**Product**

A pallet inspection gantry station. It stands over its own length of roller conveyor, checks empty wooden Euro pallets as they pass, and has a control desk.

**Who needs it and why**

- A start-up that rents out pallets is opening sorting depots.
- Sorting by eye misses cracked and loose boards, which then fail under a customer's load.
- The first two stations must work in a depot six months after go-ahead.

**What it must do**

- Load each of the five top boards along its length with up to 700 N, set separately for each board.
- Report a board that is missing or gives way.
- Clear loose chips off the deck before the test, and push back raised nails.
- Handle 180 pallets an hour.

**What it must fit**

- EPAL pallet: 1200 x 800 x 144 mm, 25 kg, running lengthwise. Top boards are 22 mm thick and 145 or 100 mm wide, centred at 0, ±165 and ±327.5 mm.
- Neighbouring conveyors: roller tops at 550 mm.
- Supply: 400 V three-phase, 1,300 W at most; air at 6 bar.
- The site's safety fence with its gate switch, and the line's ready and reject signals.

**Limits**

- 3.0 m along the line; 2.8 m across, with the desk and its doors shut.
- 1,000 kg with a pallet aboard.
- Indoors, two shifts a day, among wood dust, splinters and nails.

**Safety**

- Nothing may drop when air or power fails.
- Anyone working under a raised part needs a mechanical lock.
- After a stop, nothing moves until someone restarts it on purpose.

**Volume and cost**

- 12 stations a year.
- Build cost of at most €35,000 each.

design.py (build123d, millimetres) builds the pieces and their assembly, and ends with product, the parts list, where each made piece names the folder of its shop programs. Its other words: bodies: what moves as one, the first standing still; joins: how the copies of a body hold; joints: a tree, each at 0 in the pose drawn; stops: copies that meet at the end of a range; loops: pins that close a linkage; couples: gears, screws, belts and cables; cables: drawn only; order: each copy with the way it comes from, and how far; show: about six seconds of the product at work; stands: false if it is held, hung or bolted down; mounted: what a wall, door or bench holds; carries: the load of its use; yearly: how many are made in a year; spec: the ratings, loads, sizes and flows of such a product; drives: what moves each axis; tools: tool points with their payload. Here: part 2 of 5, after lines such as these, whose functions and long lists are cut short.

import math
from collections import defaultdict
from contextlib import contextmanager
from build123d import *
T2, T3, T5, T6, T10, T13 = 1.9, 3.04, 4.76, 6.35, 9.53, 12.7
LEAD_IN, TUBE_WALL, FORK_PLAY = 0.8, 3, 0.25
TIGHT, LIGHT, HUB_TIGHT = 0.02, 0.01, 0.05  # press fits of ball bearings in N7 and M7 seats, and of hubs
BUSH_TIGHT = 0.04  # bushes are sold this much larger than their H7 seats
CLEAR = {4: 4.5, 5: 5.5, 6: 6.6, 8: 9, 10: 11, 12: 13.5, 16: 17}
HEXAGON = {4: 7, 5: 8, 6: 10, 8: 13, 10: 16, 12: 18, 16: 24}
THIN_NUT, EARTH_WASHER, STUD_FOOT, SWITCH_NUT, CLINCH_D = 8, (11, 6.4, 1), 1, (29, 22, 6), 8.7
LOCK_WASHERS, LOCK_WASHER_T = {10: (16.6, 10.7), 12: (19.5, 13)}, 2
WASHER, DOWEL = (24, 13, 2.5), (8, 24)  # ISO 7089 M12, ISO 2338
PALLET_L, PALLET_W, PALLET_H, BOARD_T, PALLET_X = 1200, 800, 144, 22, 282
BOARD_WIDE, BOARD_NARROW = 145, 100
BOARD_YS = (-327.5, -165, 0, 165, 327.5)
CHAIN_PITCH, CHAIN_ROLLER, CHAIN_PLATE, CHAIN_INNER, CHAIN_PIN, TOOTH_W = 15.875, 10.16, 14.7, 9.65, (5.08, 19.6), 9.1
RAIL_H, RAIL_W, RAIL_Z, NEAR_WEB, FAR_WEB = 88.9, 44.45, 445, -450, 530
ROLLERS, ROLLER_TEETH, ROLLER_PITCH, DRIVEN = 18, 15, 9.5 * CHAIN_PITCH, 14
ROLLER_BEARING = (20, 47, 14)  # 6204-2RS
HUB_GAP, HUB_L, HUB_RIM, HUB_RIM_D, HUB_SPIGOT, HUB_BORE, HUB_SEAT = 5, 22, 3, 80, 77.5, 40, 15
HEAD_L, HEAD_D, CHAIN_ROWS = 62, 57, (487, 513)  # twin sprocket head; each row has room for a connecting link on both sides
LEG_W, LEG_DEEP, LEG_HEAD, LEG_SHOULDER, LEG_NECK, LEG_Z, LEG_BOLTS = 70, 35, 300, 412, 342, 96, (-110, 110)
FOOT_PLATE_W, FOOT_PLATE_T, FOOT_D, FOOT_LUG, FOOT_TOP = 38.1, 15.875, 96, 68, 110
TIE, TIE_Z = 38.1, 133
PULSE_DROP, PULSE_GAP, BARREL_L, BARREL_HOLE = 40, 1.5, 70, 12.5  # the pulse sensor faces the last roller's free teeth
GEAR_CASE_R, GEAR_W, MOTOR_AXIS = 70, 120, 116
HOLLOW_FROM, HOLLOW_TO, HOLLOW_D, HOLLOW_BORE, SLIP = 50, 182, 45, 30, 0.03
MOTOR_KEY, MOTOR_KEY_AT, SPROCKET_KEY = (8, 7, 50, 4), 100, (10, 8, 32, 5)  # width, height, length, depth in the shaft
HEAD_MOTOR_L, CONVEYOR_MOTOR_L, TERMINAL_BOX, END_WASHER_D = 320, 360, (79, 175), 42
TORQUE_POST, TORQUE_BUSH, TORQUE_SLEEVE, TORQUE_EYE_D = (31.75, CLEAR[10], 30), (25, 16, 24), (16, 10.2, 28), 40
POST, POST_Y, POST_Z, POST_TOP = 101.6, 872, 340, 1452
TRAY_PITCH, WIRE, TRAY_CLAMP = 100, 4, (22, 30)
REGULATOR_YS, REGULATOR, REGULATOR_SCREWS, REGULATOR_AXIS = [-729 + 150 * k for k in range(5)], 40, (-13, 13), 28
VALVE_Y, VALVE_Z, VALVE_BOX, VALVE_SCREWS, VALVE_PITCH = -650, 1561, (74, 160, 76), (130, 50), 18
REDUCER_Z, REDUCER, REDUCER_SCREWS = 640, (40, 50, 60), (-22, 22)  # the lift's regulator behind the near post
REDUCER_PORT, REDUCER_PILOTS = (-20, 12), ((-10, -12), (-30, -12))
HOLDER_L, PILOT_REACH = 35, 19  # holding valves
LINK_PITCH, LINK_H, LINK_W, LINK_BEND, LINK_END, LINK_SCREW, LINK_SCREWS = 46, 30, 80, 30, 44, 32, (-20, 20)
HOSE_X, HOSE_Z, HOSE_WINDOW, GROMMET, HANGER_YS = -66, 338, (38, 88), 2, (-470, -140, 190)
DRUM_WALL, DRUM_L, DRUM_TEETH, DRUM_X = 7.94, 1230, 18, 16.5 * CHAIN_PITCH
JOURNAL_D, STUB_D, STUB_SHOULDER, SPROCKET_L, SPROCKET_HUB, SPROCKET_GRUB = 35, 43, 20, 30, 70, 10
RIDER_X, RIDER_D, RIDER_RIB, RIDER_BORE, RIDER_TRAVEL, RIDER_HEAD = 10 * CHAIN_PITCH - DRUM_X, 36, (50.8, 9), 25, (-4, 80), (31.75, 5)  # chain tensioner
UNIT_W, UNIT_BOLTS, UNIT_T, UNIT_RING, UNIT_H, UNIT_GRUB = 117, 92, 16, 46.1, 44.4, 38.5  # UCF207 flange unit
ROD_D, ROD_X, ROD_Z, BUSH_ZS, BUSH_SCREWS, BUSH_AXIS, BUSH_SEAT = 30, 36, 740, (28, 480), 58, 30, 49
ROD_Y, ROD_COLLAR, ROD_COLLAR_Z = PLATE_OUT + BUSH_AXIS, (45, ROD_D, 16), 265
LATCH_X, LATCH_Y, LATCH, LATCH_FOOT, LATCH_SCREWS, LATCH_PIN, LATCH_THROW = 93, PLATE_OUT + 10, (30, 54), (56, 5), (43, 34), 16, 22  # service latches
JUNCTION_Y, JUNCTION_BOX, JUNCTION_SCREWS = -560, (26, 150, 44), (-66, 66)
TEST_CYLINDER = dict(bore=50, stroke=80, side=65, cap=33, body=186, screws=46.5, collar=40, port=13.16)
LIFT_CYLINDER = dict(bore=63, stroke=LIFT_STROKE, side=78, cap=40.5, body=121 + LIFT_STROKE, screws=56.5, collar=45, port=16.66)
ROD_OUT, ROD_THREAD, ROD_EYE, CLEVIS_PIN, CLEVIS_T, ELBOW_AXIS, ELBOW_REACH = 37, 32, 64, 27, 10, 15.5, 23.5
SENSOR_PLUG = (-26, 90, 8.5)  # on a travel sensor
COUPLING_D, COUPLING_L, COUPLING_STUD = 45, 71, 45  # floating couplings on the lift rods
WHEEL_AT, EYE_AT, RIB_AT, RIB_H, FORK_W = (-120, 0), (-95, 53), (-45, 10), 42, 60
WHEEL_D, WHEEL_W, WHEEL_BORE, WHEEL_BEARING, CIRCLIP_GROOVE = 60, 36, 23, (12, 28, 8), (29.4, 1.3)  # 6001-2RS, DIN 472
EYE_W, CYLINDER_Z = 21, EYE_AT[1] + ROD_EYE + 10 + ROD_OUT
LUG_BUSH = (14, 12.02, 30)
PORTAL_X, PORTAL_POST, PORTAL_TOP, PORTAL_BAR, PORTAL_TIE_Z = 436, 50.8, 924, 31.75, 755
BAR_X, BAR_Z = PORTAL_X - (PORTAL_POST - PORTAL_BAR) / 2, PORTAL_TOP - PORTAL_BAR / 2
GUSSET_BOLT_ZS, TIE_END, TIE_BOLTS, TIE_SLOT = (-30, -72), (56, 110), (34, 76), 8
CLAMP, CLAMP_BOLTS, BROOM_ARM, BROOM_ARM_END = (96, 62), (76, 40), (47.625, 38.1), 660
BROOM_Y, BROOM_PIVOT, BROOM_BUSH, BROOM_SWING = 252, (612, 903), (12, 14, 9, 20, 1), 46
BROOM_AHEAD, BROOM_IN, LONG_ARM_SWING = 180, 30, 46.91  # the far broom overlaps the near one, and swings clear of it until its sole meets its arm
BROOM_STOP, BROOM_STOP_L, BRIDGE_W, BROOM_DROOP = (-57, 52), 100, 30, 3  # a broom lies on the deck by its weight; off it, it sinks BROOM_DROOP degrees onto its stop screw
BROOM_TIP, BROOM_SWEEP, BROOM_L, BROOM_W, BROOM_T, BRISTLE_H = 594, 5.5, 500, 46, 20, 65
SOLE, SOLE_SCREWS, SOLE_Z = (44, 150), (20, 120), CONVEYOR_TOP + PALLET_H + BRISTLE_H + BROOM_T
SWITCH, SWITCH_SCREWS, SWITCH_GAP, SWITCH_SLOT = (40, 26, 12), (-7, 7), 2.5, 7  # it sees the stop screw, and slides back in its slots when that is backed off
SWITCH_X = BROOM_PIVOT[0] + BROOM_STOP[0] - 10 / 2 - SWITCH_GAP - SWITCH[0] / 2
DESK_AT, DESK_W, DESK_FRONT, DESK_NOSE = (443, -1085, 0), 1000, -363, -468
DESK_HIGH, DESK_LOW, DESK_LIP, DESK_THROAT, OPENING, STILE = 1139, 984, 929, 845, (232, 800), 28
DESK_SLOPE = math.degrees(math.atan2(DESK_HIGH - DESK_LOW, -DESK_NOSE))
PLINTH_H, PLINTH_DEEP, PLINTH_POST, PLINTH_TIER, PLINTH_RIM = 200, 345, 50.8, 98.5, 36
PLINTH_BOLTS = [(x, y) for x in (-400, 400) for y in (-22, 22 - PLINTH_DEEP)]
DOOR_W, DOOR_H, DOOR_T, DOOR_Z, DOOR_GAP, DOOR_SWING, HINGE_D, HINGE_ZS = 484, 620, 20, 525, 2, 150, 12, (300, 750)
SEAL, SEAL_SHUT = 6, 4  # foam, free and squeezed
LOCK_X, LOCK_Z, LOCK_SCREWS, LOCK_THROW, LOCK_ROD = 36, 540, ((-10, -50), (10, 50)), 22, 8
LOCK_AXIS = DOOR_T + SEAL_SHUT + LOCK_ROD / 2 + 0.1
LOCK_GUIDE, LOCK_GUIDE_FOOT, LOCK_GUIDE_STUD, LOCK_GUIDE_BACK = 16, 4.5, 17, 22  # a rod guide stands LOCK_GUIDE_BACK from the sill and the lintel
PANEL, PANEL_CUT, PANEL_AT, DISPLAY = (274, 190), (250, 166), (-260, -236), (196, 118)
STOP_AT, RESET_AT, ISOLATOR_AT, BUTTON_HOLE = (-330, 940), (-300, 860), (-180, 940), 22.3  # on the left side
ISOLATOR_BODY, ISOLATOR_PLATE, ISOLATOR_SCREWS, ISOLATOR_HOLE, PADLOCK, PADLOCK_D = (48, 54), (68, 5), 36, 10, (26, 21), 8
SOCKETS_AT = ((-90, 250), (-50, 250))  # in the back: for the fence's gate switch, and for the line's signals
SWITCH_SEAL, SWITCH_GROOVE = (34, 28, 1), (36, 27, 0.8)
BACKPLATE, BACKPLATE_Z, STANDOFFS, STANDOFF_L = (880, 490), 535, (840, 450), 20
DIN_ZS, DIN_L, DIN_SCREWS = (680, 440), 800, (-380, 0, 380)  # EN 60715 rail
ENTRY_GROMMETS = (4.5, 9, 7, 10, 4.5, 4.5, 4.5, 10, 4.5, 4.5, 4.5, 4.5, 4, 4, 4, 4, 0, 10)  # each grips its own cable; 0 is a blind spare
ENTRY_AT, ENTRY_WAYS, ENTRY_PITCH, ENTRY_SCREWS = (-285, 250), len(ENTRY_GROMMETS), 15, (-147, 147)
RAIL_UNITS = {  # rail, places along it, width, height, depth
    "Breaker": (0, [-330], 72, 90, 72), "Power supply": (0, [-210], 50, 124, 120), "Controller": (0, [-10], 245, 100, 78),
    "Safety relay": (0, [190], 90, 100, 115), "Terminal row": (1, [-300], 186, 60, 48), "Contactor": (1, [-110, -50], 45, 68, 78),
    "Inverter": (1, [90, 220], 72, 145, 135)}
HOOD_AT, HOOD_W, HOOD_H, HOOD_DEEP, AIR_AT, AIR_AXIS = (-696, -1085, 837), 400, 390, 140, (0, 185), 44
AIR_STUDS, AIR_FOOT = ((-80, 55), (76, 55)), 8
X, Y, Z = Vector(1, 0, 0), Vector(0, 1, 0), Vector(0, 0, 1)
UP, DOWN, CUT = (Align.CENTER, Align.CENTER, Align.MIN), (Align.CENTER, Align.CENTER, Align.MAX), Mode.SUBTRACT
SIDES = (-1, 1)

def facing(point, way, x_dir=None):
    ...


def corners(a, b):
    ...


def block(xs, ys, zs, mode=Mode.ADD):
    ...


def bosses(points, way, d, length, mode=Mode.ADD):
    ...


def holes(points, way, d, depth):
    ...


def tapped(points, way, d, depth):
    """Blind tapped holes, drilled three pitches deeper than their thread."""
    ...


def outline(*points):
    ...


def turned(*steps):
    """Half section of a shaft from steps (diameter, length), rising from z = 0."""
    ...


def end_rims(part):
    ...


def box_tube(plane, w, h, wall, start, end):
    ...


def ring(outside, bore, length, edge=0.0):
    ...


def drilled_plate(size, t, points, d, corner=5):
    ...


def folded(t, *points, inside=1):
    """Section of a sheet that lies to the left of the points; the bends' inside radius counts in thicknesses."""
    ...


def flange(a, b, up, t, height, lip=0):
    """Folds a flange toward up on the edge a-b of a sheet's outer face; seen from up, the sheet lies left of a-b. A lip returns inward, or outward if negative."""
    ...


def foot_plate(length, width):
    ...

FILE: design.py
def make_portal_cap():
    with BuildPart() as cap:
        with BuildSketch():
            RectangleRounded(PORTAL_POST, PORTAL_POST, 2 * TUBE_WALL)
        extrude(amount=-T3)
    return cap.part


def make_portal_plate():
    return foot_plate(PORTAL_POST, PORTAL_POST)


def make_portal_tie():
    return box_tube(Plane.YZ, TIE, TIE, TUBE_WALL, POST / 2 + T6 - PORTAL_X, -PORTAL_POST / 2)


def make_tie_end():
    """Its slots let the portal's feet level the brooms over the deck."""
    with BuildPart() as plate:
        add(drilled_plate(TIE_END, T6, [(0, 0)], CLEAR[6]))
        with BuildSketch(), GridLocations(*TIE_BOLTS, 2, 2):
            SlotCenterToCenter(TIE_SLOT, CLEAR[6], rotation=90)
        extrude(amount=T6, mode=CUT)
    return plate.part


def make_portal_bar():
    half = POST_Y - PORTAL_POST / 2 - 1
    return box_tube(Plane.ZX, PORTAL_BAR, PORTAL_BAR, TUBE_WALL, -half, half)


def make_portal_gusset():
    with BuildPart() as gusset:
        with BuildSketch(Plane.YZ):
            Polygon((-95, -7), (-95, -28), (-20, -92), (20, -92), (20, -7), align=None)
            with Locations(*[(0, z) for z in GUSSET_BOLT_ZS]):
                Circle(8 / 2, mode=CUT)
        extrude(amount=T10 / 2, both=True)
    return gusset.part


def make_arm_clamp():
    return drilled_plate(CLAMP, T10, corners(*CLAMP_BOLTS), 6)


def make_back_clamp():
    return drilled_plate(CLAMP, T10, corners(*CLAMP_BOLTS), CLEAR[6])


def broom_arm(ahead):
    """Its origin lies on the broom's pivot."""
    (wide, high), (x, z) = BROOM_ARM, BROOM_PIVOT
    with BuildPart() as arm:
        block((BAR_X + PORTAL_BAR / 2 + T10 - x - ahead, BROOM_ARM_END - x), (-wide / 2, wide / 2), (PORTAL_TOP - high - z, PORTAL_TOP - z))
        holes([(0, -wide / 2, 0)], Y, BROOM_BUSH[1], wide)  # H7
        tapped([(SWITCH_X - x, y, PORTAL_TOP - z) for y in SWITCH_SCREWS], -Z, 4, 10)
    return arm.part


def make_broom_arm():
    return broom_arm(0)


def make_long_broom_arm():
    return broom_arm(BROOM_AHEAD)


def make_broom_cheek():
    foot = SOLE_Z + T3 - BROOM_PIVOT[1]
    with BuildPart() as cheek:
        with BuildSketch():
            with BuildLine():
                Polyline((-78, foot), (-50, foot), (40, -50), (44, 12))
                ThreePointArc((44, 12), (14, 56), (-38, 70))
                Polyline((-38, 70), (-76, 63), (-76, 14))
                ThreePointArc((-76, 14), (-50, -50), (-78, foot))
            make_face()
        extrude(amount=T5, dir=Z)
        holes([(0, 0)], Z, 12, T5)
    return cheek.part


def make_broom_bridge():
    """Ties the cheeks over the arm, and takes the stop screw."""
    with BuildPart() as bridge:
        Box(BRIDGE_W, FORK_W - 2 * T5, T10, align=UP)
        Hole(10 / 2)
    return bridge.part


def make_broom_sole():
    return drilled_plate(SOLE, T3, corners(*SOLE_SCREWS), CLEAR[4], 3)


# ---------------------------------------------------------------- desk and air hood
def make_plinth_post():
    return box_tube(Plane.XY, PLINTH_POST, PLINTH_POST, T2, 0, PLINTH_H)


def plinth_panel(span):
    with BuildPart() as panel:
        extrude(Plane.YZ * folded(T2, (PLINTH_RIM, PLINTH_TIER), (0, PLINTH_TIER), (0, 0), (PLINTH_RIM, 0)), span / 2 - PLINTH_POST, both=True)
    return panel.part


def make_long_plinth_panel():
    with BuildPart() as panel:
        add(plinth_panel(DESK_W))
        holes([(x, -y, 0) for x, y in PLINTH_BOLTS[::2]], Z, CLINCH_D, PLINTH_TIER)  # M6 clinch nuts above, M8 floor anchors below
    return panel.part


def make_short_plinth_panel():
    return plinth_panel(PLINTH_DEEP)


def make_desk_shell():
    """Sill, floor and back."""
    with BuildPart() as shell:
        path = (DESK_FRONT, OPENING[0]), (DESK_FRONT, PLINTH_H), (0, PLINTH_H), (0, DESK_HIGH - 2.65)
        extrude(Plane.YZ * folded(T2, *path), DESK_W / 2 - T2, both=True)
        holes([(x, y, PLINTH_H) for x, y in PLINTH_BOLTS], Z, 7, T2)
        with BuildSketch(Plane.XZ):
            with Locations((0, BACKPLATE_Z)), GridLocations(*STANDOFFS, 2, 2):
                Circle(CLINCH_D / 2)  # M6 clinch standoffs
            with Locations(ENTRY_AT):
                RectangleRounded(ENTRY_WAYS * ENTRY_PITCH + 4, 24, 4)
                with Locations(*[(x, 0) for x in ENTRY_SCREWS]):
                    Circle(CLEAR[5] / 2)
            with Locations(*SOCKETS_AT):
                Circle(BARREL_HOLE / 2)
        extrude(amount=T2, mode=CUT)
    return shell.part


DESK_PROFILE = [(0, DESK_HIGH), (DESK_NOSE, DESK_LOW), (DESK_NOSE, DESK_LIP), (DESK_FRONT, DESK_THROAT), (DESK_FRONT, OPENING[1])]
ON_PANEL = Pos(0, 0, DESK_HIGH) * Rot(DESK_SLOPE, 0, 0) * Pos(*PANEL_AT)


def make_desk_top():
    with BuildPart() as top:
        extrude(Plane.YZ * folded(T2, *DESK_PROFILE), DESK_W / 2 - T2, both=True)
        with BuildSketch(Plane(ON_PANEL)):
            Rectangle(*PANEL_CUT)
        extrude(amount=2 * T2, both=True, mode=CUT)
    return top.part


def make_right_desk_side():
    low, high, edge = OPENING[0] + 2, OPENING[1] - 2, DESK_FRONT + 2 * T2
    with BuildPart() as side:
        extrude(Plane.YZ * outline(*DESK_PROFILE[:-1], (DESK_FRONT, PLINTH_H), (0, PLINTH_H)), T2, dir=-X)
        block((-T2, 0), (DESK_FRONT, edge + T2), OPENING, CUT)  # leaves a relief at each end of the stile
        block((-T2, 0), (edge, edge + T2), (low, high))
        flange((0, edge, low), (0, edge, high), -X, T2, STILE)
    return side.part


def make_left_desk_side():
    with BuildPart() as side:
        add(make_right_desk_side())
        mirror(about=Plane.YZ, mode=Mode.REPLACE)
        holes([(0, *ISOLATOR_AT)], X, ISOLATOR_HOLE, T2)
        holes([(0, ISOLATOR_AT[0] + y, ISOLATOR_AT[1] + z) for y, z in corners(ISOLATOR_SCREWS, ISOLATOR_SCREWS)], X, CLEAR[4], T2)
        for y, z in (STOP_AT, RESET_AT):
            holes([(0, y, z)], X, BUTTON_HOLE, T2)
            block((0, T2), (y - 1.6, y + 1.6), (z, z + 13), CUT)  # IEC 60947-5-1 key recess
    return side.part


def door(side, meeting_depth, lip):
    """A pan whose face lies on z = 0, with its hinges toward side."""
    # The maker welds the four corners shut; they are drawn as folded
    x, y = DOOR_W / 2 - 2 * T2, DOOR_H / 2 - 2 * T2
    rim = [(-x, -y), (-x, y), (x, y), (x, -y)]
    with BuildPart() as pan:
        Box(2 * x, 2 * y, T2, align=DOWN)
        for a, b in zip(rim, rim[1:] + rim[:1]):
            flange(a, b, -Z, T2, *((meeting_depth, lip) if a[0] == b[0] == -side * x else (DOOR_T,)))
    return pan.part


def make_left_door():
    return door(-1, DOOR_T - T2, -16)  # its lip lies behind the right door


def make_right_door():
    with BuildPart() as pan:
        add(door(1, DOOR_T - T2 - SEAL_SHUT, 0))
        with Locations((LOCK_X - DOOR_GAP - DOOR_W / 2, LOCK_Z - DOOR_Z)):
            Hole(BUTTON_HOLE / 2)
            with Locations(*LOCK_SCREWS):
                Hole(CLEAR[5] / 2)
    return pan.part


def make_mounting_plate():
    with BuildPart() as plate:
        add(drilled_plate(BACKPLATE, T3, corners(*STANDOFFS), CLEAR[6]))
        holes([(x, z - BACKPLATE_Z) for x in DIN_SCREWS for z in DIN_ZS], Z, CLEAR[4], T3)
    return plate.part


def make_air_hood():
    half, top = HOOD_W / 2 - 2 * T2, HOOD_H - 2 * T2
    with BuildPart() as hood:
        block((-half, half), (0, top), (0, T2))
        flange((half, top), (-half, top), Z, T2, HOOD_DEEP + 4, lip=14)
        flange((half, 0), (half, top), Z, T2, HOOD_DEEP)
        flange((-half, top), (-half, 0), Z, T2, HOOD_DEEP)
        holes([(x, HOOD_H / 2 + y) for x, y in corners(HOOD_W - 50, HOOD_H - 56)], Z, CLEAR[8], T2)  # fence bolts
        holes([(AIR_AT[0] + x, AIR_AT[1] + y) for x, y in AIR_STUDS], Z, 6, T2)  # M6 clinch studs
    return hood.part


# ---------------------------------------------------------------- standard parts
def hexagon(flats, z, height, mode=Mode.ADD):
    with BuildSketch(Plane.XY.offset(z), mode=Mode.PRIVATE) as section:
        RegularPolygon(flats / 2, 6, major_radius=False)
    extrude(section.sketch, height, mode=mode)


def make_bolt(d, length):  # ISO 4017
    with BuildPart() as bolt:
        Cylinder(d / 2, length, align=DOWN)
        chamfer(bolt.edges().sort_by(Axis.Z)[0], 0.6)
        hexagon(HEXAGON[d], 0, {6: 4, 8: 5.3, 10: 6.4, 12: 7.5}[d])
    return bolt.part


def make_axle_bolt():  # DIN 6921, M10 x 20
    with BuildPart() as bolt:
        Cylinder(10 / 2, 20, align=DOWN)
        chamfer(bolt.edges().sort_by(Axis.Z)[0], 0.6)
        Cylinder(22.3 / 2, 1.5, align=UP)
        hexagon(15, 0, 9.2)
    return bolt.part


def make_dowel():
    with BuildPart() as dowel:
        Cylinder(DOWEL[0] / 2, DOWEL[1], align=UP)
        chamfer(end_rims(dowel), LEAD_IN)
    return dowel.part


def make_screw(d, length):  # ISO 4762
    head, key = {4: (7, 3), 5: (8.5, 4), 6: (10, 5), 8: (13, 6)}[d]
    with BuildPart() as screw:
        Cylinder(d / 2, length, align=DOWN)
        Cylinder(head / 2, d, align=UP)
        chamfer(end_rims(screw), 0.5)
        hexagon(key, d, -0.55 * d, CUT)
    return screw.part


def make_set_screw(d, length):  # ISO 4026
    with BuildPart() as screw:
        Cylinder(d / 2, length, align=DOWN)
        chamfer(screw.edges().sort_by(Axis.Z)[0], 0.6)
        hexagon(d / 2, 0, -3, CUT)
    return screw.part


def make_broom_screw():  # pan head 4.2 x 19
    with BuildPart() as screw:
        revolve(Plane.XZ * outline((0, -19), (0.4, -19), (2.1, -15.6), (2.1, 0), (4, 0), (4, 2), (2.6, 3.5), (0, 3.5)), Axis.Z)
        hexagon(3, 3.5, -2, CUT)
    return screw.part


def make_shoulder_screw(d, thread, tail, head, head_h):  # ISO 7379, shoulder f9
    with BuildPart() as screw:
        revolve(Pos(0, 0, -FORK_W - tail) * turned((thread, tail), (d - 0.04, FORK_W), (head, head_h)), Axis.Z)
        chamfer(end_rims(screw), LEAD_IN)
        hexagon(d / 2, head_h, -0.6 * head_h, CUT)
    return screw.part


def make_nut(d, height, insert=0.0):  # ISO 4032, 4035 and 10511
    with BuildPart() as nut:
        hexagon(HEXAGON[d], 0, height)
        if insert:
            bosses([(0, 0, height)], Z, HEXAGON[d] - 1.5, insert)
        Hole(d / 2)
    return nut.part


def make_washer(outside, bore, thickness):
    return ring(outside, bore, thickness)


def make_clinch_stud():
    with BuildPart() as stud:
        Cylinder(6 / 2, 16, align=UP)
        chamfer(stud.edges().sort_by(Axis.Z)[-1], 0.6)
    return stud.part


def make_earth_stud():
    with BuildPart() as stud:
        revolve(turned((EARTH_WASHER[0], STUD_FOOT), (6, 10)), Axis.Z)
        chamfer(stud.edges().sort_by(Axis.Z)[-1], 0.6)
    return stud.part


def make_earth_lug():
    with BuildPart() as lug:
        add(ring(*EARTH_WASHER))
        block((4, 14), (-2.5, 2.5), (0, EARTH_WASHER[2]))
        bosses([(10, 0, 2.5)], X, 6, 10)
        holes([(14, 0, 2.5)], X, 4.1, 6)
    return lug.part


def make_standoff():
    return ring(CLINCH_D, 6, STANDOFF_L)


def make_switch_nut():
    return ring(*SWITCH_NUT)


def make_clinch_nut():
    with BuildPart() as nut:
        Cylinder(11 / 2, 4, align=UP)
        Cylinder(CLINCH_D / 2, 0.9, align=DOWN)
        Hole(6 / 2)
    return nut.part


def make_key(width, height, length, depth):  # DIN 6885 A; z = 0 is the shaft's crown
    with BuildPart() as key:
        with BuildSketch(Plane.XY.offset(-depth)):
            SlotOverall(length, width)
        extrude(amount=height)
    return key.part


def make_inner_ring(bore, outside, width):
    return ring(bore + 0.32 * (outside - bore), bore, width, 0.5)


def make_outer_ring(bore, outside, width):
    with BuildPart() as race:
        add(ring(outside, bore + 0.32 * (outside - bore) + 0.1, width, 0.5))
        with Locations((0, 0, 0), (0, 0, width)):
            Cylinder((outside - 0.25 * (outside - bore)) / 2, 1.2, mode=CUT)  # the seals lie deep
    return race.part


def make_circlip():  # DIN 472, 28 x 1.2
    with BuildPart() as clip:
        add(ring(CIRCLIP_GROOVE[0], 24, 1.2))
        block((0, 20), (-3, 3), (0, 2), CUT)
    return clip.part


def make_flanged_bush(bore, outside, length, collar, collar_t):
    with BuildPart() as bush:
        Cylinder((outside + BUSH_TIGHT) / 2, length - collar_t, align=DOWN)
        Cylinder(collar / 2, collar_t, align=UP)
        Hole(bore / 2)
        chamfer(end_rims(bush), 0.3)
    return bush.part


def make_lug_bush():
    return ring(LUG_BUSH[0] + BUSH_TIGHT, *LUG_BUSH[1:], 0.3)


def make_levelling_foot():
    with BuildPart() as foot:
        with BuildSketch():
            Circle(FOOT_D / 2)
            Polygon((22, -42), (FOOT_LUG + 7, -14), (FOOT_LUG + 7, 14), (22, 42), align=None)
            with Locations((FOOT_LUG, 0)):
                Circle(16)
                Circle(CLEAR[12] / 2, mode=CUT)  # floor anchor
        extrude(amount=10)
        with Locations((0, 0, 10)):
            Cone(FOOT_D / 2 - 6, 16, 14, align=UP)
        hexagon(HEXAGON[16], 24, 10)
        Cylinder(16 / 2, FOOT_TOP, align=UP)
    return foot.part


def pitch_radius(teeth):
    return CHAIN_PITCH / 2 / math.sin(math.pi / teeth)


RIDER_Z = pitch_radius(DRUM_TEETH) - (CHAIN_ROLLER + RIDER_RIB[0]) / 2  # under a new chain


def toothed(teeth, z):
    """One row of 10B teeth about z, with a gap on +Y."""
    radius, seat = pitch_radius(teeth), CHAIN_ROLLER / 2 + 0.1
    with BuildSketch(mode=Mode.PRIVATE) as gap:
        with BuildLine():
            floor = CenterArc((0, 0), seat, 115, 130)
            Polyline(floor @ 1, (6, -8.5), (6, 8.5), floor @ 0)
        make_face()
    with BuildSketch(Plane.XY.offset(z), mode=Mode.PRIVATE) as wheel:
        Circle(radius + 3.4)
        with PolarLocations(radius, teeth, 90):
            add(gap.sketch, mode=CUT)
    extrude(wheel.sketch, TOOTH_W / 2, both=True)


def make_sprocket_head(keyed):
    """Welded at its rim, far from the bearing's seat."""
    with BuildPart() as head:
        revolve(turned((HEAD_D, HEAD_L - HUB_RIM), (HUB_RIM_D, HUB_RIM), (HUB_SPIGOT - SLIP, 12)), Axis.Z)
        for y in CHAIN_ROWS:
            toothed(ROLLER_TEETH, FAR_WEB - HUB_GAP - y)
        Hole((JOURNAL_D if keyed else HUB_BORE) / 2)
        if not keyed:
            holes([(0, 0, 0)], Z, ROLLER_BEARING[1] - LIGHT, HUB_SEAT)
        chamfer(end_rims(head), LEAD_IN)
        if keyed:
            block((-SPROCKET_KEY[0] / 2, SPROCKET_KEY[0] / 2), (0, JOURNAL_D / 2 + 3.3), (0, 2 * HEAD_L), CUT)
    return head.part


def make_upper_sprocket():
    with BuildPart() as sprocket:
        Cylinder(SPROCKET_HUB / 2, SPROCKET_L, align=UP)
        toothed(DRUM_TEETH, SPROCKET_L - TOOTH_W / 2)
        Hole(JOURNAL_D / 2)
        block((0, JOURNAL_D / 2 + 3.3), (-SPROCKET_KEY[0] / 2, SPROCKET_KEY[0] / 2), (0, SPROCKET_L), CUT)
        holes([(0, 0, SPROCKET_GRUB)], Y, 8, SPROCKET_HUB / 2)
    return sprocket.part


def make_roller_chain(teeth, span):
    """A closed loop round two equal sprockets, at the origin and at x = span."""
    radius, run = pitch_radius(teeth), span / CHAIN_PITCH
    half = [Vector(k * CHAIN_PITCH, radius) if k < run else Vector(span, 0) + Vector(0, radius).rotate(Axis.Z, (run - k) * 360 / teeth)
            for k in range(round(run + teeth / 2))]
    pins = half + [Vector(span, 0) - p for p in half]
    links = [Location((p + q) / 2, (0, 0, math.degrees(math.atan2(q.Y - p.Y, q.X - p.X)))) for p, q in zip(pins, pins[1:] + pins[:1])]
    with BuildPart() as chain:
        for plates, inside in ((links[::2], CHAIN_INNER / 2), (links[1::2], CHAIN_INNER / 2 + 1.8)):
            with BuildSketch(Plane.XY.offset(inside), Plane.XY.offset(-inside - 1.8)), Locations(*plates):
                SlotCenterToCenter(CHAIN_PITCH, CHAIN_PLATE if plates[0] is links[0] else CHAIN_PLATE - 1.5)
        extrude(amount=1.8)
        with Locations(*pins):
            Cylinder(CHAIN_ROLLER / 2, CHAIN_INNER)
            Cylinder(CHAIN_PIN[0] / 2, CHAIN_PIN[1])
    return chain.part


def make_gearmotor(length, eye):
    """Hangs on its shaft, over a frame that lies on z = 0. The motor stands along +Y; its terminal box opens away from the frame."""
    across, lid = Plane((0, 0, MOTOR_AXIS), X, Y), Pos(TERMINAL_BOX[0] + 3, TERMINAL_BOX[1], MOTOR_AXIS + 42)
    bush = Vector(eye) + Z * (TORQUE_SLEEVE[2] - TORQUE_BUSH[2]) / 2
    with BuildPart() as unit:
        with BuildSketch(across.offset(length - 85)):  # fan cowl
            RectangleRounded(GEAR_W, GEAR_W, 30)
        extrude(amount=85)
        chamfer(unit.faces().sort_by(Axis.Y)[-1].edges(), 10)
        with BuildSketch(across.offset(length)), GridLocations(9, 0, 8, 1):
            Rectangle(3, 66)
        extrude(amount=-2, mode=CUT)
        with BuildSketch(across.offset(105)):  # finned stator
            RectangleRounded(GEAR_W - 4, GEAR_W - 4, 30)
            with PolarLocations(GEAR_W / 2, 4), GridLocations(0, 11, 1, 5):
                Rectangle(20, 6, mode=CUT)
        extrude(amount=length - 190)
        bosses([(0, 90, MOTOR_AXIS)], Y, GEAR_W - 2, 15)
        with BuildSketch(Plane.XY.offset(MOTOR_AXIS)):  # gear case
            RectangleRounded(2 * GEAR_CASE_R, 2 * GEAR_CASE_R, 14)
            Rectangle(100, 90, align=(Align.CENTER, Align.MIN))
        extrude(amount=GEAR_W / 2, both=True)
        with BuildSketch(Plane.XY.offset(HOLLOW_FROM)):  # torque arm
            Circle(GEAR_CASE_R - 12)
            SlotCenterPoint((eye[0] / 2, eye[1] / 2), eye[:2], TORQUE_EYE_D + 10)
        extrude(amount=MOTOR_AXIS - GEAR_W / 2 - HOLLOW_FROM)
        bosses([bush], Z, TORQUE_EYE_D, TORQUE_BUSH[2])
        holes([bush], Z, TORQUE_BUSH[0], TORQUE_BUSH[2])
        with Locations((*TERMINAL_BOX, MOTOR_AXIS)):
            Box(48, 90, 84)
        with BuildSketch(Plane(lid)):
            RectangleRounded(40, 88, 4)
        extrude(amount=4)
        bosses(spots(lid, corners(28, 76), 4), Z, 7, 2.5)  # the lid's screws
        bosses([(TERMINAL_BOX[0], TERMINAL_BOX[1] - 45, MOTOR_AXIS)], -Y, 23, 8)  # keyed M23 plug: it comes wired
        add(hollow_shaft_body(0.05), mode=CUT)
        holes([(0, 0, 0)], Z, HOLLOW_D + 10, HOLLOW_FROM + 4)
    return unit.part


def make_torque_bush():
    with BuildPart() as bush:
        with Locations((0, 0, (TORQUE_SLEEVE[2] - TORQUE_BUSH[2]) / 2)):
            add(ring(*TORQUE_BUSH))
    return bush.part


def make_torque_bush_sleeve():
    return ring(*TORQUE_SLEEVE)


def hollow_shaft_body(play):
    with BuildPart(mode=Mode.PRIVATE) as shaft:
        with Locations((0, 0, MOTOR_AXIS)):
            Cylinder(HOLLOW_D / 2 + play, HOLLOW_TO - HOLLOW_FROM)
            Cylinder(GEAR_CASE_R - 15 + play, 30 + 2 * play)  # the output wheel
    return shaft.part


def make_hollow_shaft():
    with BuildPart() as shaft:
        add(hollow_shaft_body(0))
        holes([(0, 0, 0)], Z, HOLLOW_BORE, HOLLOW_TO)
        chamfer(end_rims(shaft), LEAD_IN)
        block((0, HOLLOW_BORE / 2 + 3.3), (-MOTOR_KEY[0] / 2, MOTOR_KEY[0] / 2), (0, HOLLOW_TO), CUT)
    return shaft.part


def make_flange_unit():
    with BuildPart() as housing:
        add(drilled_plate((UNIT_W, UNIT_W), UNIT_T, corners(UNIT_BOLTS, UNIT_BOLTS), 14, (UNIT_W - UNIT_BOLTS) / 2))
        with Locations((0, 0, UNIT_T)):
            Cone(44.5, 41, 17, align=UP)
        fillet(housing.edges().sort_by(Axis.Z)[-1], 4)
        bosses([(0, 0, 25)], Y, 7, 52)  # grease nipple
        Hole(UNIT_RING / 2 + 0.05)
        holes([(0, 0, 14.95)], Z, 58.1, 8.1)  # ball track
        holes([(0, 0, 0), (0, 0, 29)], Z, 68, 8)
    return housing.part


def make_flange_unit_ring():
    with BuildPart() as race:
        bosses([(0, 0, 1.5)], Z, UNIT_RING, UNIT_H - 1.5)
        bosses([(0, 0, 15)], Z, 58, 8)  # balls
        holes([(0, 0, 0)], Z, JOURNAL_D, UNIT_H)
        chamfer(end_rims(race), 0.6)
        for way in GRUB_WAYS:
            holes([(0, 0, UNIT_GRUB)], way, 8, UNIT_RING)
    return race.part


GRUB_WAYS = [Y.rotate(Axis.Z, angle) for angle in (-60, 60)]


def make_ball_bush():
    with BuildPart() as housing:
        with BuildSketch(Plane.XZ):
            Polygon((0, 0), (39, 0), (39, BUSH_SEAT), (20, BUSH_SEAT), (16, 59.5), (0, 59.5), align=None)
            mirror(about=Plane.YZ)
            with Locations((0, BUSH_AXIS)):
                Circle(ROD_D / 2 + 0.02, mode=CUT)
        extrude(amount=36, both=True)
        holes([(0, -36, BUSH_AXIS), (0, 32, BUSH_AXIS)], Y, 45, 4)
        holes(corners(BUSH_SCREWS, BUSH_SCREWS), Z, 7, 60)
    return housing.part


def make_guide_rod():
    with BuildPart() as rod:
        Cylinder(ROD_D / 2, POST_TOP - ROD_Z, align=UP)
        chamfer(end_rims(rod), 1)
        holes([(0, 0, 0), (0, 0, POST_TOP - ROD_Z - 30)], Z, 12, 30)
    return rod.part


def make_rod_collar():  # DIN 705
    with BuildPart() as collar:
        add(ring(*ROD_COLLAR, 0.5))
        holes([(0, 0, ROD_COLLAR[2] / 2)], X, 8, ROD_COLLAR[0])
    return collar.part


def make_floating_coupling():
    """Lets its stud lie 2 off the piston rod, and lean 4 degrees."""
    # Its ball and thrust washers are drawn as one solid with the case
    with BuildPart() as coupling:
        bosses([(0, 0, 30)], Z, COUPLING_D, COUPLING_L - 40)
        chamfer(end_rims(coupling), 2)
        hexagon(HEXAGON[16], 0, COUPLING_L)
        bosses([(0, 0, COUPLING_L)], Z, 16, COUPLING_STUD)
        chamfer(coupling.edges().sort_by(Axis.Z)[-1], 1)
        holes([(0, 0, 0)], Z, 16, ROD_THREAD)
    return coupling.part


LATCH_GRIP = 10 - LATCH[1]


def make_latch_body():
    """Stands on z = 0, behind y = 0; its pin is thrown along +Y."""
    side, length = LATCH
    with BuildPart() as body:
        with Locations((0, -length / 2)):
            add(drilled_plate((LATCH_FOOT[0], length), LATCH_FOOT[1], corners(*LATCH_SCREWS), CLEAR[5], 3))
            Box(side, length, side, align=UP)
        holes([(0, 0, side / 2)], -Y, LATCH_PIN + 0.2, length)
        block((-4.1, 4.1), (LATCH_GRIP - 4, LATCH_GRIP + LATCH_THROW + 4), (side / 2, side), CUT)
    return body.part


def make_latch_pin():
    side, length = LATCH
    with BuildPart() as pin:
        bosses([(0, 0, side / 2)], -Y, LATCH_PIN, length)
        bosses([(0, LATCH_GRIP, side + 8)], Z, 18, 24)  # knob
        chamfer(pin.edges().filter_by(GeomType.CIRCLE), 1)
        bosses([(0, LATCH_GRIP, side / 2)], Z, 8, side)
    return pin.part


def make_cylinder(bore, stroke, side, cap, body, screws, collar, port):
    """The front face lies on z = 0, the rod points to +Z and the ports face +Y."""
    with BuildPart() as barrel:
        with Locations((0, 0, -cap / 2), (0, 0, cap / 2 - body)):
            Box(side, side, cap)
        fillet(barrel.edges().filter_by(Axis.Z), side * 0.1)
        with BuildSketch(Plane.XY.offset(-cap)):
            RectangleRounded(side - 3, side - 3, side * 0.12)
            with PolarLocations(side / 2 - 1.5, 4):
                Rectangle(6, 5.2, mode=CUT)  # sensor slots, narrow at the mouth
            with PolarLocations(side / 2 - 5, 4):
                Rectangle(3, 7.5, mode=CUT)
            Circle(bore / 2, mode=CUT)
        extrude(amount=2 * cap - body)
        bosses([(0, 0, 0)], Z, collar, 27)
        bosses([(0, 0, -body)], -Z, collar, 4)
        holes([(0, 0, -cap)], Z, 20.1, 2 * cap)
        holes([(x, y, z) for x, y in corners(screws, screws) for z in (-16, -body)], Z, 8, 16)
        holes([(0, side / 2, z) for z in (-cap / 2, cap / 2 - body)], -Y, port, 10)
        holes([(side * 0.3, side / 2, z) for z in (-cap / 2, cap / 2 - body)], -Y, 6, 1.5)  # cushion screws
    return barrel.part


def make_piston_rod(bore, stroke, cap, body, **_):
    piston = body - 2 * cap - stroke
    with BuildPart() as rod:
        revolve(Pos(0, 0, cap - body) * turned((bore - 0.1, piston), (20, stroke + cap + ROD_OUT), (16, ROD_THREAD)), Axis.Z)
        chamfer(rod.edges().sort_by(Axis.Z)[-1], 1)
    return rod.part


def make_rear_clevis():  # ISO 15552 MP2
    side, screws = TEST_CYLINDER["side"], TEST_CYLINDER["screws"]
    with BuildPart() as clevis:
        with BuildSketch(Plane.XZ):
            Rectangle(26, CLEVIS_PIN, align=(Align.CENTER, Align.MIN))
            with Locations((0, CLEVIS_PIN)):
                Circle(13)
                Circle(12 / 2, mode=CUT)
        extrude(amount=FORK_W / 2, both=True)
        block((-side, side), (-16.2, 16.2), (0, side), CUT)
        add(drilled_plate((side, side), CLEVIS_T, corners(screws, screws), CLEAR[8], 6.5))
        holes([(0, 0, 0)], Z, TEST_CYLINDER["collar"] + 0.1, 4.5)
    return clevis.part


def make_rod_eye():
    with BuildPart() as eye:
        Cylinder(19, 15, rotation=(90, 0, 0))
        fillet(eye.edges().filter_by(GeomType.CIRCLE), 2)
        bosses([(0, 0, 16.5)], Z, 21.5, ROD_EYE - 16.5)
        hexagon(22, ROD_EYE, -8)
        holes([(0, 0, ROD_EYE)], -Z, 16, 28)
        Sphere(14.33, rotation=(90, 0, 0), mode=CUT)
    return eye.part


def make_rod_eye_ball():
    with BuildPart() as ball:
        Sphere(14.3, rotation=(90, 0, 0))
        Box(30, EYE_W, 30, mode=Mode.INTERSECT)
        Cylinder(16 / 2, EYE_W, rotation=(90, 0, 0), mode=CUT)
    return ball.part


def make_air_fitting(port, ways):
    """A push-in fitting for 8 mm tube, with a socket toward each way."""
    with BuildPart() as fitting:
        Cylinder(port / 2, 7, align=DOWN)
        hexagon(round(port) + 3, 0, 5.5)
        Cylinder(7.8, ELBOW_AXIS + 8.5, align=UP)
        for way in ways:
            bosses([(0, 0, ELBOW_AXIS)], way, 14, ELBOW_REACH)
        for way in ways:
            holes([(0, 0, ELBOW_AXIS)], way, 8.2, ELBOW_REACH)
        holes([(0, 0, -7)], Z, 5.6, ELBOW_AXIS + 7)
        block((-4, 4), (-0.6, 0.6), (ELBOW_AXIS + 7, ELBOW_AXIS + 9), CUT)  # the throttle screw's slot
    return fitting.part


def make_travel_sensor():
    """Snaps into a barrel's sensor slot; the barrel's face is z = 0 and its axis runs along Y."""
    with BuildPart() as sensor:
        block((-34, 5), (-76, 76), (2, 15))
        fillet(sensor.edges().filter_by(Axis.Y), 3)
        block((-20, -14), (-76, 76), (12, 15), CUT)
        with BuildSketch(Plane.XZ):  # two springy lips
            Polygon((0, 3), (1.3, 3), (1.3, -4.8), (2.4, -4.8), (3.4, -3), (3.4, -2), (2.5, -2), (2.5, 0), (5, 0), (5, 6), (0, 6), align=None)
            mirror(about=Plane.YZ)
        extrude(amount=59.5, both=True)
        bosses([SENSOR_PLUG], -Y, 10, 14)  # keyed M8 plug
    return sensor.part


def make_barrel_sensor():  # M12 x 1, with its keyed M12 plug; it looks along +Z from z = 0
    with BuildPart() as sensor:
        revolve(Pos(0, 0, -BARREL_L) * turned((10, BARREL_L - 50), (12, 50)), Axis.Z)
        chamfer(end_rims(sensor), 0.5)
    return sensor.part


def make_broom_switch():
    with BuildPart() as switch:
        with BuildSketch():
            RectangleRounded(*SWITCH[:2], 2)
            with Locations(*[(SWITCH_SLOT / 2 - 1, y) for y in SWITCH_SCREWS]):
                SlotCenterToCenter(SWITCH_SLOT, CLEAR[4], mode=CUT)
        extrude(amount=SWITCH[2])
        bosses([(-SWITCH[0] / 2, 0, SWITCH[2] / 2)], -X, 9, 8)  # keyed M8 plug
    return switch.part


JUNCTION_PORTS = [-50 + 20 * k for k in range(6)]


def make_junction_box():
    deep, length, high = JUNCTION_BOX
    with BuildPart() as box:
        block((-deep, 0), (-length / 2, length / 2), (-high / 2, high / 2))
        fillet(box.edges().filter_by(Axis.X), 4)
        bosses([(-deep / 2, y, -high / 2) for y in JUNCTION_PORTS], -Z, 14, 8)  # keyed M12 sockets
        holes([(0, y, 0) for y in JUNCTION_SCREWS], -X, CLEAR[4], deep)
        holes([(-SWITCH[2], y, 0) for y in JUNCTION_SCREWS], -X, 9, deep)
    return box.part

def make_regulator():
    """Its back lies on x = 0, with the two screws at z = 0."""
    half = REGULATOR / 2
    with BuildPart() as regulator:
        block((0, REGULATOR), (-half, half), (-8, REGULATOR_AXIS + 18))
        fillet(regulator.edges().filter_by(Axis.Z), 3)
        with BuildSketch(Plane.XY.offset(REGULATOR_AXIS + 18)), Locations((half, 0)):  # fluted locking knob
            Circle(15)
            with PolarLocations(16, 8):
                Circle(2.5, mode=CUT)
        extrude(amount=42)
        bosses([(REGULATOR, 0, REGULATOR_AXIS)], X, 24, 28)
        bosses([(REGULATOR + 28, 0, REGULATOR_AXIS)], X, 36, 24)  # gauge
        holes([(REGULATOR + 50, 0, REGULATOR_AXIS)], X, 31, 2)
        bosses([(0, s * half / 2, REGULATOR_AXIS) for s in SIDES], -X, 16, 14)  # push-in inlet and outlet
        holes([(0, s * half / 2, REGULATOR_AXIS) for s in SIDES], -X, 8.2, 14)
        holes([(0, y, 0) for y in REGULATOR_SCREWS], X, CLEAR[4], REGULATOR)
    return regulator.part


VALVE_YS = [(k - 2.5) * VALVE_PITCH for k in range(6)]
PORT_XS = (30, 52)  # the first is fed at rest


def make_valve_terminal():
    deep, length, high = VALVE_BOX
    with BuildPart() as terminal:
        block((0, deep - 12), (-length / 2, length / 2), (0, high))
        with Locations(*[(deep - 6, y, high / 2) for y in VALVE_YS]):
            Box(12, VALVE_PITCH - 1, high - 6)
        with Locations(*[(deep - 6, s * (length / 2 - 12), high / 2) for s in SIDES]):
            Box(12, 24, high)  # end plates
        holes([(deep, y, high * 0.7) for y in VALVE_YS], -X, 6, 2)  # hand overrides
        holes([(x, y, 0) for x in PORT_XS for y in VALVE_YS], Z, 8.2, 15)
        holes([(x, 12 - length / 2, 0) for x in PORT_XS], Z, 12.2, 15)  # supply port and multipole socket
        holes([(0, y, high / 2 + z) for y, z in corners(*VALVE_SCREWS)], X, 5, 10)
    return terminal.part


def make_holding_valve():
    """A pilot-operated check valve in a lift cylinder's cap port: no tube carries the head."""
    port = LIFT_CYLINDER["port"]
    with BuildPart() as valve:
        Cylinder(port / 2, 7, align=DOWN)
        hexagon(24, 0, HOLDER_L)
        bosses([(0, 0, HOLDER_L / 2)], Y, 10, PILOT_REACH)
        holes([(0, PILOT_REACH, HOLDER_L / 2)], -Y, 4.2, 12)  # push-in pilot port
        holes([(0, 0, HOLDER_L)], -Z, port, 10)
        Hole(5.6 / 2)
    return valve.part


def make_lift_regulator():
    """Limits the lift cylinders' pull. Its back lies on x = 0; the pilot ports branch off ahead of it."""
    deep, wide, high = REDUCER
    with BuildPart() as regulator:
        block((-deep, 0), (-wide / 2, wide / 2), (-high / 2, high / 2))
        fillet(regulator.edges().filter_by(Axis.Z), 3)
        bosses([(-deep, 0, 0)], -X, 28, 36)  # locking knob
        bosses([(-deep / 2, -wide / 2, 0)], -Y, 27, 14)  # gauge
        for s in SIDES:
            holes([(*REDUCER_PORT, s * high / 2)], -Z * s, 8.2, 15)
        holes([(*at, -high / 2) for at in REDUCER_PILOTS], Z, 4.2, 15)
        holes([(0, 0, z) for z in REDUCER_SCREWS], -X, CLEAR[4], deep)
    return regulator.part


def make_air_unit():
    """Lockable valve, water trap, filter regulator, fine filter and soft-start dump valve; Y is up, the wall is z = 0."""
    with BuildPart() as unit:
        bosses([(-120, 0, AIR_AXIS)], X, 34, 245)
        for x, wide, above, below in ((-100, 38, 50, 0), (-60, 36, 30, 112), (-12, 52, 62, 132), (46, 56, 25, 116), (100, 44, 45, 40)):
            block((x - wide / 2, x + wide / 2), (-40, 40), (AIR_AXIS - 30, AIR_AXIS + 30))
            bosses([(x, 40, AIR_AXIS)], Y, wide * 0.65, above)  # knob, switch or coil
            if below:
                bosses([(x, -40, AIR_AXIS)], -Y, wide - 10, below - 10)  # bowl or silencer
                bosses([(x, -40, AIR_AXIS)], -Y, 12, below)
        bosses([(-12, 0, AIR_AXIS + 30)], Z, 40, 18)  # gauge
        for x, y in AIR_STUDS:  # wall brackets
            block((x - 9, x + 9), (-35, 35), (0, AIR_AXIS - 20))
            block((x - 9, x + 9), (0, y + 10), (0, AIR_FOOT))
        holes(AIR_STUDS, Z, CLEAR[6], AIR_FOOT)
        holes([(100, 85, AIR_AXIS)], -Y, 5, 10)  # the coil's cable gland
        holes([(-120, 0, AIR_AXIS)], X, 12.2, 245)
        holes([(-120, 0, AIR_AXIS)], X, 20.96, 14)  # G1/2 inlet
    return unit.part


def make_grommet(groove):
    wide, high = HOSE_WINDOW
    with BuildPart() as grommet:
        for z, length, lip in ((-GROMMET, GROMMET, GROMMET), (0, groove, 0), (groove, GROMMET, GROMMET)):
            with BuildSketch(Plane.XY.offset(z)):
                SlotCenterToCenter(high - wide, wide + 2 * lip, rotation=90)
                SlotCenterToCenter(high - wide, wide - 2 * GROMMET, rotation=90, mode=CUT)
            extrude(amount=length)
    return grommet.part


def make_wire_tray(wide, high, hoops):
    """Lies on z = 0, along Y; the hoops are welded onto the long wires."""
    length, floor = (hoops - 1) * TRAY_PITCH + 30, 1.35 * WIRE
    with BuildPart(mode=Mode.PRIVATE) as hoop:
        with BuildLine(Plane.XZ) as path:
            FilletPolyline((-wide / 2, high), (-wide / 2, floor), (wide / 2, floor), (wide / 2, high), radius=9)
        with BuildSketch(Plane.XY.offset(high)), Locations((-wide / 2, 0)):
            Circle(WIRE / 2)
        sweep(path=path.line)
    with BuildPart() as tray:
        out = wide / 2 + 0.85 * WIRE
        wires = [(s * x, -length / 2, z) for s in SIDES for x, z in ((6, WIRE / 2), (out, high - 4), (out, high / 2 + 2))]
        bosses(wires, Y, WIRE, length)
        with GridLocations(0, TRAY_PITCH, 1, hoops):
            add(hoop.part)
    return tray.part


def link_eye(snaps=True):
    """One end of an energy chain's link, about its pin: two half cheeks, one with the stud and one with the bore."""
    with BuildPart(mode=Mode.PRIVATE) as eye:
        with BuildSketch(Plane.XY.offset(LINK_W / 2 - 2.9), Plane.XY.offset(3.1 - LINK_W / 2)):
            Circle(LINK_H / 2)
            Rectangle(LINK_PITCH / 2, LINK_H, align=(Align.MIN, Align.CENTER))
        extrude(amount=2.9)
        block((LINK_H / 2 + 0.5, LINK_PITCH / 2), (-LINK_H / 2, LINK_H / 2), (-LINK_W / 2, LINK_W / 2))  # crossbars, with windows between them
        block((0, LINK_PITCH), (3 - LINK_H / 2, LINK_H / 2 - 3), (6 - LINK_W / 2, LINK_W / 2 - 6), CUT)
        bosses([(0, 0, LINK_W / 2 - 6)], Z, 10, 6)
        if snaps:
            with Locations((0, 0, LINK_W / 2 - 6)):
                Cone(4.8, 5.8, 1, align=DOWN)
        holes([(0, 0, -LINK_W / 2)], Z, 10.2 if snaps else 11.8, 6)
    return eye.part


def make_carrier_link():
    with BuildPart() as link:
        with Locations(Pos(), Pos(LINK_PITCH, 0, 0) * Rot(0, 180, 0)):
            add(link_eye())
    return link.part


def make_carrier_end(snaps):
    with BuildPart() as end:
        block((LINK_PITCH / 2, LINK_END), (-LINK_H / 2, LINK_H / 2), (-LINK_W / 2, LINK_W / 2))
        block((0, LINK_END), (6 - LINK_H / 2, LINK_H / 2), (6 - LINK_W / 2, LINK_W / 2 - 6), CUT)
        add(link_eye(snaps))
        holes([(LINK_SCREW, -LINK_H / 2, z) for z in LINK_SCREWS], Y, 5, 6)
    return end.part


def make_broom_back():
    with BuildPart() as back:
        Box(BROOM_W, BROOM_L, BROOM_T, align=DOWN)
        chamfer(back.edges().group_by(Axis.Z)[-1], 1)
        holes(corners(*SOLE_SCREWS), -Z, 3, 17)
    return back.part


def make_broom_bristles():  # rows of tufts, drawn as one block
    with BuildPart() as bristles:
        block((-BROOM_W / 2, BROOM_W / 2), (-BROOM_L / 2, BROOM_L / 2), (-BROOM_T - BRISTLE_H, -BROOM_T))
    return bristles.part


def make_pallet():  # nailed boards and blocks, drawn as one solid
    ends = [k * (PALLET_L - BOARD_WIDE) / 2 for k in (-1, 0, 1)]
    runners = [(0, BOARD_WIDE)] + [(s * (PALLET_W - BOARD_NARROW) / 2, BOARD_NARROW) for s in SIDES]
    with BuildPart() as pallet:
        for y, wide in runners:
            with Locations((0, y, 0)):
                Box(PALLET_L, wide, BOARD_T, align=UP)
            with Locations(*[(x, y, BOARD_T) for x in ends]):
                Box(BOARD_WIDE, wide, PALLET_H - 3 * BOARD_T, align=UP)
        with Locations(*[(x, 0, PALLET_H - BOARD_T) for x in ends]):
            Box(BOARD_WIDE, PALLET_W, BOARD_T, align=DOWN)
        for k, y in enumerate(BOARD_YS):
            with Locations((0, y, PALLET_H)):
                Box(PALLET_L, BOARD_NARROW if k % 2 else BOARD_WIDE, BOARD_T, align=DOWN)
        with GridLocations(PALLET_L, PALLET_W, 2, 2):
            Box(24, 24, PALLET_H, rotation=(0, 0, 45), align=UP, mode=CUT)
    return pallet.part


def make_hinge_half(side):
    """Half of a weld-on bullet hinge: the lower one (-1) carries the pin."""
    with BuildPart() as half:
        Cylinder(HINGE_D / 2, 30, align=UP if side > 0 else DOWN)
        fillet(half.edges().filter_by(GeomType.CIRCLE).sort_by(Axis.Z)[-(side > 0)], 4.3)
        if side > 0:
            holes([(0, 0, 0)], Z, 7.2, 24)
        else:
            bosses([(0, 0, 0)], Z, 7, 15)
    return half.part


def make_door_gasket():
    with BuildPart() as gasket:
        with BuildSketch():
            Rectangle(2 * (DOOR_W + DOOR_GAP) - 0.2, DOOR_H + 6)
            Rectangle(DESK_W - 2 * STILE + 4, DOOR_H - 20, mode=CUT)
        extrude(amount=SEAL)
    return gasket.part


def make_meeting_seal():
    with BuildPart() as seal:
        Box(10, DOOR_H - 4 * T2, SEAL, align=UP)
    return seal.part


def make_lock_handle():
    with BuildPart() as handle:
        Box(34, 130, 12, align=UP)
        fillet(handle.edges().filter_by(Axis.Z), 6)
        block((-9, 9), (-45, 55), (12, 18))
        Cylinder(22 / 2, T2, align=DOWN)  # its spindle turns the pinion in the lock's case
        holes([(0, -28, 16)], Z, 12, 2)  # key cylinder
        holes(LOCK_SCREWS, Z, 5, 10)
    return handle.part


def make_lock_case():
    with BuildPart() as case:
        Box(32, 116, 2, align=DOWN)
        Box(26, 80, LOCK_AXIS + 9, align=DOWN)
        holes(LOCK_SCREWS, -Z, CLEAR[5], 2)
        holes([(0, -40, -LOCK_AXIS)], Y, LOCK_ROD + 0.2, 80)
        for s in SIDES:
            block((-6.1, 6.1), (s * 4, s * (14 + LOCK_THROW)), (-LOCK_AXIS - 6.1, 6.1 - LOCK_AXIS), CUT)
    return case.part


def make_lock_bolt(side):
    """Drawn back. Its coned tip draws the door onto the seal as it passes behind the sill (-1) or the lintel (1)."""
    with BuildPart() as bolt:
        bosses([(0, side * 4, -LOCK_AXIS)], Y * side, LOCK_ROD, abs(OPENING[side > 0] - LOCK_Z) - 9)
        chamfer(bolt.edges().sort_by(Axis.Y)[-(side > 0)], 2.5)
        block((-6, 6), (side * 4, side * 14), (-LOCK_AXIS - 6, 6 - LOCK_AXIS))
    return bolt.part


def make_lock_rod_guide():
    """Its foot lies under z = 0, toward +X of the rod."""
    half = LOCK_GUIDE / 2
    with BuildPart() as guide:
        block((-half, half), (-half, half), (-LOCK_AXIS - half, 0))
        fillet(guide.edges().filter_by(Axis.Y).group_by(Axis.Z)[0], 5)
        block((0, LOCK_GUIDE_STUD + half), (-half, half), (-LOCK_GUIDE_FOOT, 0))
        holes([(0, -half, -LOCK_AXIS)], Y, LOCK_ROD + 0.2, LOCK_GUIDE)
        holes([(LOCK_GUIDE_STUD, 0)], -Z, CLEAR[6], LOCK_GUIDE_FOOT)
        holes([(LOCK_GUIDE_STUD, 0)], -Z, EARTH_WASHER[0] + 0.5, STUD_FOOT + 0.2)  # clears the stud's flange
    return guide.part


def make_panel_frame():
    with BuildPart() as frame:
        with BuildSketch():
            RectangleRounded(*PANEL, 4)
            Rectangle(DISPLAY[0] + 28, DISPLAY[1] + 34, mode=CUT)
        extrude(amount=6)
    return frame.part


def make_panel_housing():
    wide, deep = PANEL_CUT[0] - 0.4, PANEL_CUT[1] - 0.4
    with BuildPart() as housing:
        Box(wide, deep, 55, align=DOWN)
        Box(DISPLAY[0] + 28, DISPLAY[1] + 34, 5, align=UP)
        with Locations((0, -5, 3)):
            Box(DISPLAY[0] + 3, DISPLAY[1] + 3, 2, align=UP, mode=CUT)
        for s in SIDES:  # spring clips under the sheet
            extrude(Plane.YZ * outline((s * deep / 2, -T2), (s * (deep / 2 + 0.8), -T2), (s * deep / 2, -8)), 80, both=True)
    return housing.part


def make_panel_display():
    with BuildPart() as display:
        with Locations((0, -5, 3)):
            Box(*DISPLAY, 2, align=UP)
    return display.part


def make_switch_body(plate):
    """A 22 mm panel switch with its legend plate and contact block."""
    with BuildPart() as body:
        Cylinder(plate / 2, 2, align=UP)
        Cylinder(29.5 / 2, 11, align=UP)
        Cylinder(22 / 2, 13, align=DOWN)
        Box(15, 15, 47, align=DOWN)
        block((-1.4, 1.4), (0, 12.6), (-1.5, 0))  # key against turning
        holes([(0, 0, 4)], Z, 18.1, 7)
        add(ring(*SWITCH_GROOVE), mode=CUT)
    return body.part


def make_switch_seal():
    return ring(*SWITCH_SEAL)


def make_stop_head():
    with BuildPart() as head:
        revolve(Pos(0, 0, 9) * turned((18, 11), (40, 19)), Axis.Z)
        fillet(head.edges().sort_by(Axis.Z)[-1], 9)
    return head.part


def make_reset_head():
    with BuildPart() as head:
        bosses([(0, 0, 8)], Z, 18, 7)
        fillet(head.edges().sort_by(Axis.Z)[-1], 1.5)
    return head.part


def make_isolator():
    """The switch behind the sheet, whose outer face is z = 0."""
    side, deep = ISOLATOR_BODY
    with BuildPart() as body:
        block((-side / 2, side / 2), (-side / 2, side / 2), (-T2 - deep, -T2))
        fillet(body.edges().filter_by(Axis.Z), 2)
        holes([(x, y, -T2) for x, y in corners(ISOLATOR_SCREWS, ISOLATOR_SCREWS)], -Z, 4, 15)
        holes([(0, 0, -T2)], -Z, 6.2, 20)  # takes the knob's spindle
        with Locations(facing((0, 0, -T2 - deep), -Z, X)), GridLocations(9, side - 12, 5, 2):
            Hole(3, 5)  # terminals of three poles, neutral and earth
    return body.part


def make_isolator_plate():
    """At OFF the knob lies against its lug, and a padlock goes through both."""
    (side, thick), (reach, high) = ISOLATOR_PLATE, PADLOCK
    with BuildPart() as plate:
        add(drilled_plate((side, side), thick, corners(ISOLATOR_SCREWS, ISOLATOR_SCREWS), CLEAR[4]))
        Cylinder(29.5 / 2, 11, align=UP)
        block((reach - 7, reach + 8), (-10, -6), (thick, high + 9))
        holes([(reach, -6, high)], -Y, PADLOCK_D, 4)
        holes([(0, 0, 4)], Z, 18.1, 7)
        holes([(0, 0, 0)], Z, 6.2, thick)
        add(ring(*SWITCH_GROOVE), mode=CUT)
    return plate.part


def make_isolator_knob():
    reach, high = PADLOCK
    with BuildPart() as knob:
        revolve(Pos(0, 0, -20) * turned((6, 24), (18, 7.5), (36, 5)), Axis.Z)  # its square spindle is drawn round
        block((-6, 6), (-17, reach + 8), (12, high + 9))
        holes([(-6, reach, high)], X, PADLOCK_D, 12)
    return knob.part


def make_panel_socket():
    with BuildPart() as socket:
        Cylinder(12 / 2, 12, align=DOWN)
        hexagon(17, 0, 4)
        Cylinder(15 / 2, 16, align=UP)
        holes([(0, 0, 16)], -Z, 11, 9)  # keyed M12 socket
    return socket.part


def make_din_rail():
    with BuildPart() as hat:
        with BuildSketch(Plane.YZ):
            Polygon((0, 0), (13.5, 0), (13.5, 6.5), (17.5, 6.5), (17.5, 7.5), (12.5, 7.5), (12.5, 1), (0, 1), align=None)
            mirror(about=Plane.YZ)
        extrude(amount=DIN_L / 2, both=True)
        holes([(x, 0) for x in DIN_SCREWS], Z, CLEAR[4], 1)
    return hat.part


def make_rail_unit(name):
    """A unit that snaps onto a 35 mm rail, with a row of terminals along its top and bottom."""
    wide, high, deep = RAIL_UNITS[name][2:]
    with BuildPart() as unit:
        block((-wide / 2, wide / 2), (-high / 2, high / 2), (3, deep - 12))
        block((-wide / 2, wide / 2), (14 - high / 2, high / 2 - 14), (3, deep))
        block((-wide, wide), (-17, 17), (0, 6.5), CUT)
        block((-wide, wide), (-17.55, 17.55), (6.5, 7.5), CUT)
        with Locations((0, 0, deep - 12)), GridLocations(ENTRY_PITCH, high - 14, wide // ENTRY_PITCH, 2):
            Hole(3, 5)
    return unit.part


ENTRY_XS = [(k - (ENTRY_WAYS - 1) / 2) * ENTRY_PITCH for k in range(ENTRY_WAYS)]


def make_cable_entry():
    with BuildPart() as entry:
        add(drilled_plate((2 * ENTRY_SCREWS[1] + 18, 42), 12, [(x, 0) for x in ENTRY_SCREWS], 5))
        for x, d in zip(ENTRY_XS, ENTRY_GROMMETS):
            holes([(x, 0, 12)], -Z, *((d, 12) if d else (10, 2)))
    return entry.part


# ---------------------------------------------------------------- assembly: places, joins and order
AT, BODIES, JOINS, JOINTS, LOOPS, COUPLES, STOPS, DRIVES, TOOLS = defaultdict(list), defaultdict(list), [], [], [], [], [], [], []
BENCHES = [("frame", [])]
# Welds are MAG fillets; the desk's seams are TIG-welded tight, and earth studs are stud-welded. Weldments are coated before anything is fitted to them.
# Screws without a lock nut, lock washer or serrated flange go in with medium threadlocker, which is no join here


def step(copies, moves):
    """Moves lead from the fitted place outward."""
    entry = {"put": copies}
    if len(moves) > 1:
        entry["path"] = [list(move) for move in moves]
    elif moves:
        entry.update({"from": list(moves[0].normalized()), "travel": moves[0].length})
    BENCHES[-1][1].append(entry)
    return entry


def place(piece, at, body=None):
    AT[piece].append(at)
    name = f"{piece}-{len(AT[piece])}"
    BODIES[body or BENCHES[-1][0]].append(name)
    return name


def fit(piece, at, *moves, body=None, **joins):
    """Puts one copy in; joins such as weld=[...] or press=[...] name what it is fixed to."""
    name = place(piece, at, body)
    step([name], moves)
    JOINS.extend([name, other, kind] for kind, others in joins.items() for other in others)
    return name


def fit_unit(parts, *moves):
    names = [place(*part) for part in parts]
    step(names, moves)
    return names


@contextmanager
def aside(name, *moves, body=None, **how):
    BENCHES.append((body or BENCHES[-1][0], []))
    yield
    steps = BENCHES.pop()[1]
    BENCHES[-1][1].append({"group": name, "steps": steps})
    step(["@" + name], moves).update(how)


def spots(frame, points, z=0):
    return [(frame * Pos(*p) * Pos(0, 0, z)).position for p in points]


def fit_all(piece, points, way, *moves, body=None):
    return fit_unit([(piece, facing(p, way), body) for p in points], *moves)


def fasten(kind, d, length, points, way, *then, body=None):
    return fit_all(f"{kind} M{d}x{length}", points, way, way * (length + 2), *then, body=body)


def joint(name, kind, on, at, axis, span=None, moves=None, **more):
    JOINTS.append({"name": name, "type": kind, "on": on, "moves": moves or name, "at": list(at), "axis": list(axis), **more})
    if span:
        JOINTS[-1]["range"] = list(span)


def fit_bearing(size, at, housing, turning, *moves):
    _, outer = fit_unit([(f"Inner ring {size}", at), (f"Outer ring {size}", at, turning)], *moves)
    JOINS.append([outer, housing, "press"])


def fit_foot(x, y, turn):
    with aside(f"foot {len(AT['Levelling foot']) + 1}", -Z * 40):
        fit("Levelling foot", Pos(x, y) * Rot(0, 0, turn))
        fit("Foot nut", Pos(x, y, LEG_Z - FOOT_PLATE_T - THIN_NUT), Z * 50)


def fit_key(piece, stub, shaft_d, z, body=None):
    fit(piece, stub * facing((shaft_d / 2, 0, z), X, Z), stub.x_axis.direction * 40, body=body)


def fit_gearmotor(piece, at, eye, keyed, turning, on, **rating):
    """It floats on its stub; one rubber bush takes the torque."""
    out, seat = at.z_axis.direction, at * Pos(eye)
    with aside(piece.lower(), out * (HOLLOW_TO + 10), body=on):
        unit = fit_unit([(piece, at), (piece + " shaft", facing(at.position, out, keyed), turning)])
        rubber, _ = fit_unit([("Torque bush", seat), ("Torque bush sleeve", seat)], -out * 30)
        JOINS.append([rubber, unit[0], "press"])
    fit("Torque post", seat * Pos(0, 0, -TORQUE_POST[2]), -X * 40, body=on)
    fit("Lock washer M10", seat * Pos(0, 0, TORQUE_SLEEVE[2]), out * 10, body=on)
    fasten("Bolt", 10, 70, [seat.position + out * (TORQUE_SLEEVE[2] + LOCK_WASHER_T)], out, body=on)
    fit("End washer", at * Pos(0, 0, HOLLOW_TO), out * 10, body=turning)
    fit("Lock washer M10", at * Pos(0, 0, HOLLOW_TO + T5), out * 10, body=turning)
    fasten("Bolt", 10, 25, [at.position + out * (HOLLOW_TO + T5 + LOCK_WASHER_T)], out, body=turning)
    DRIVES.append({"joint": turning, "by": unit, **rating})
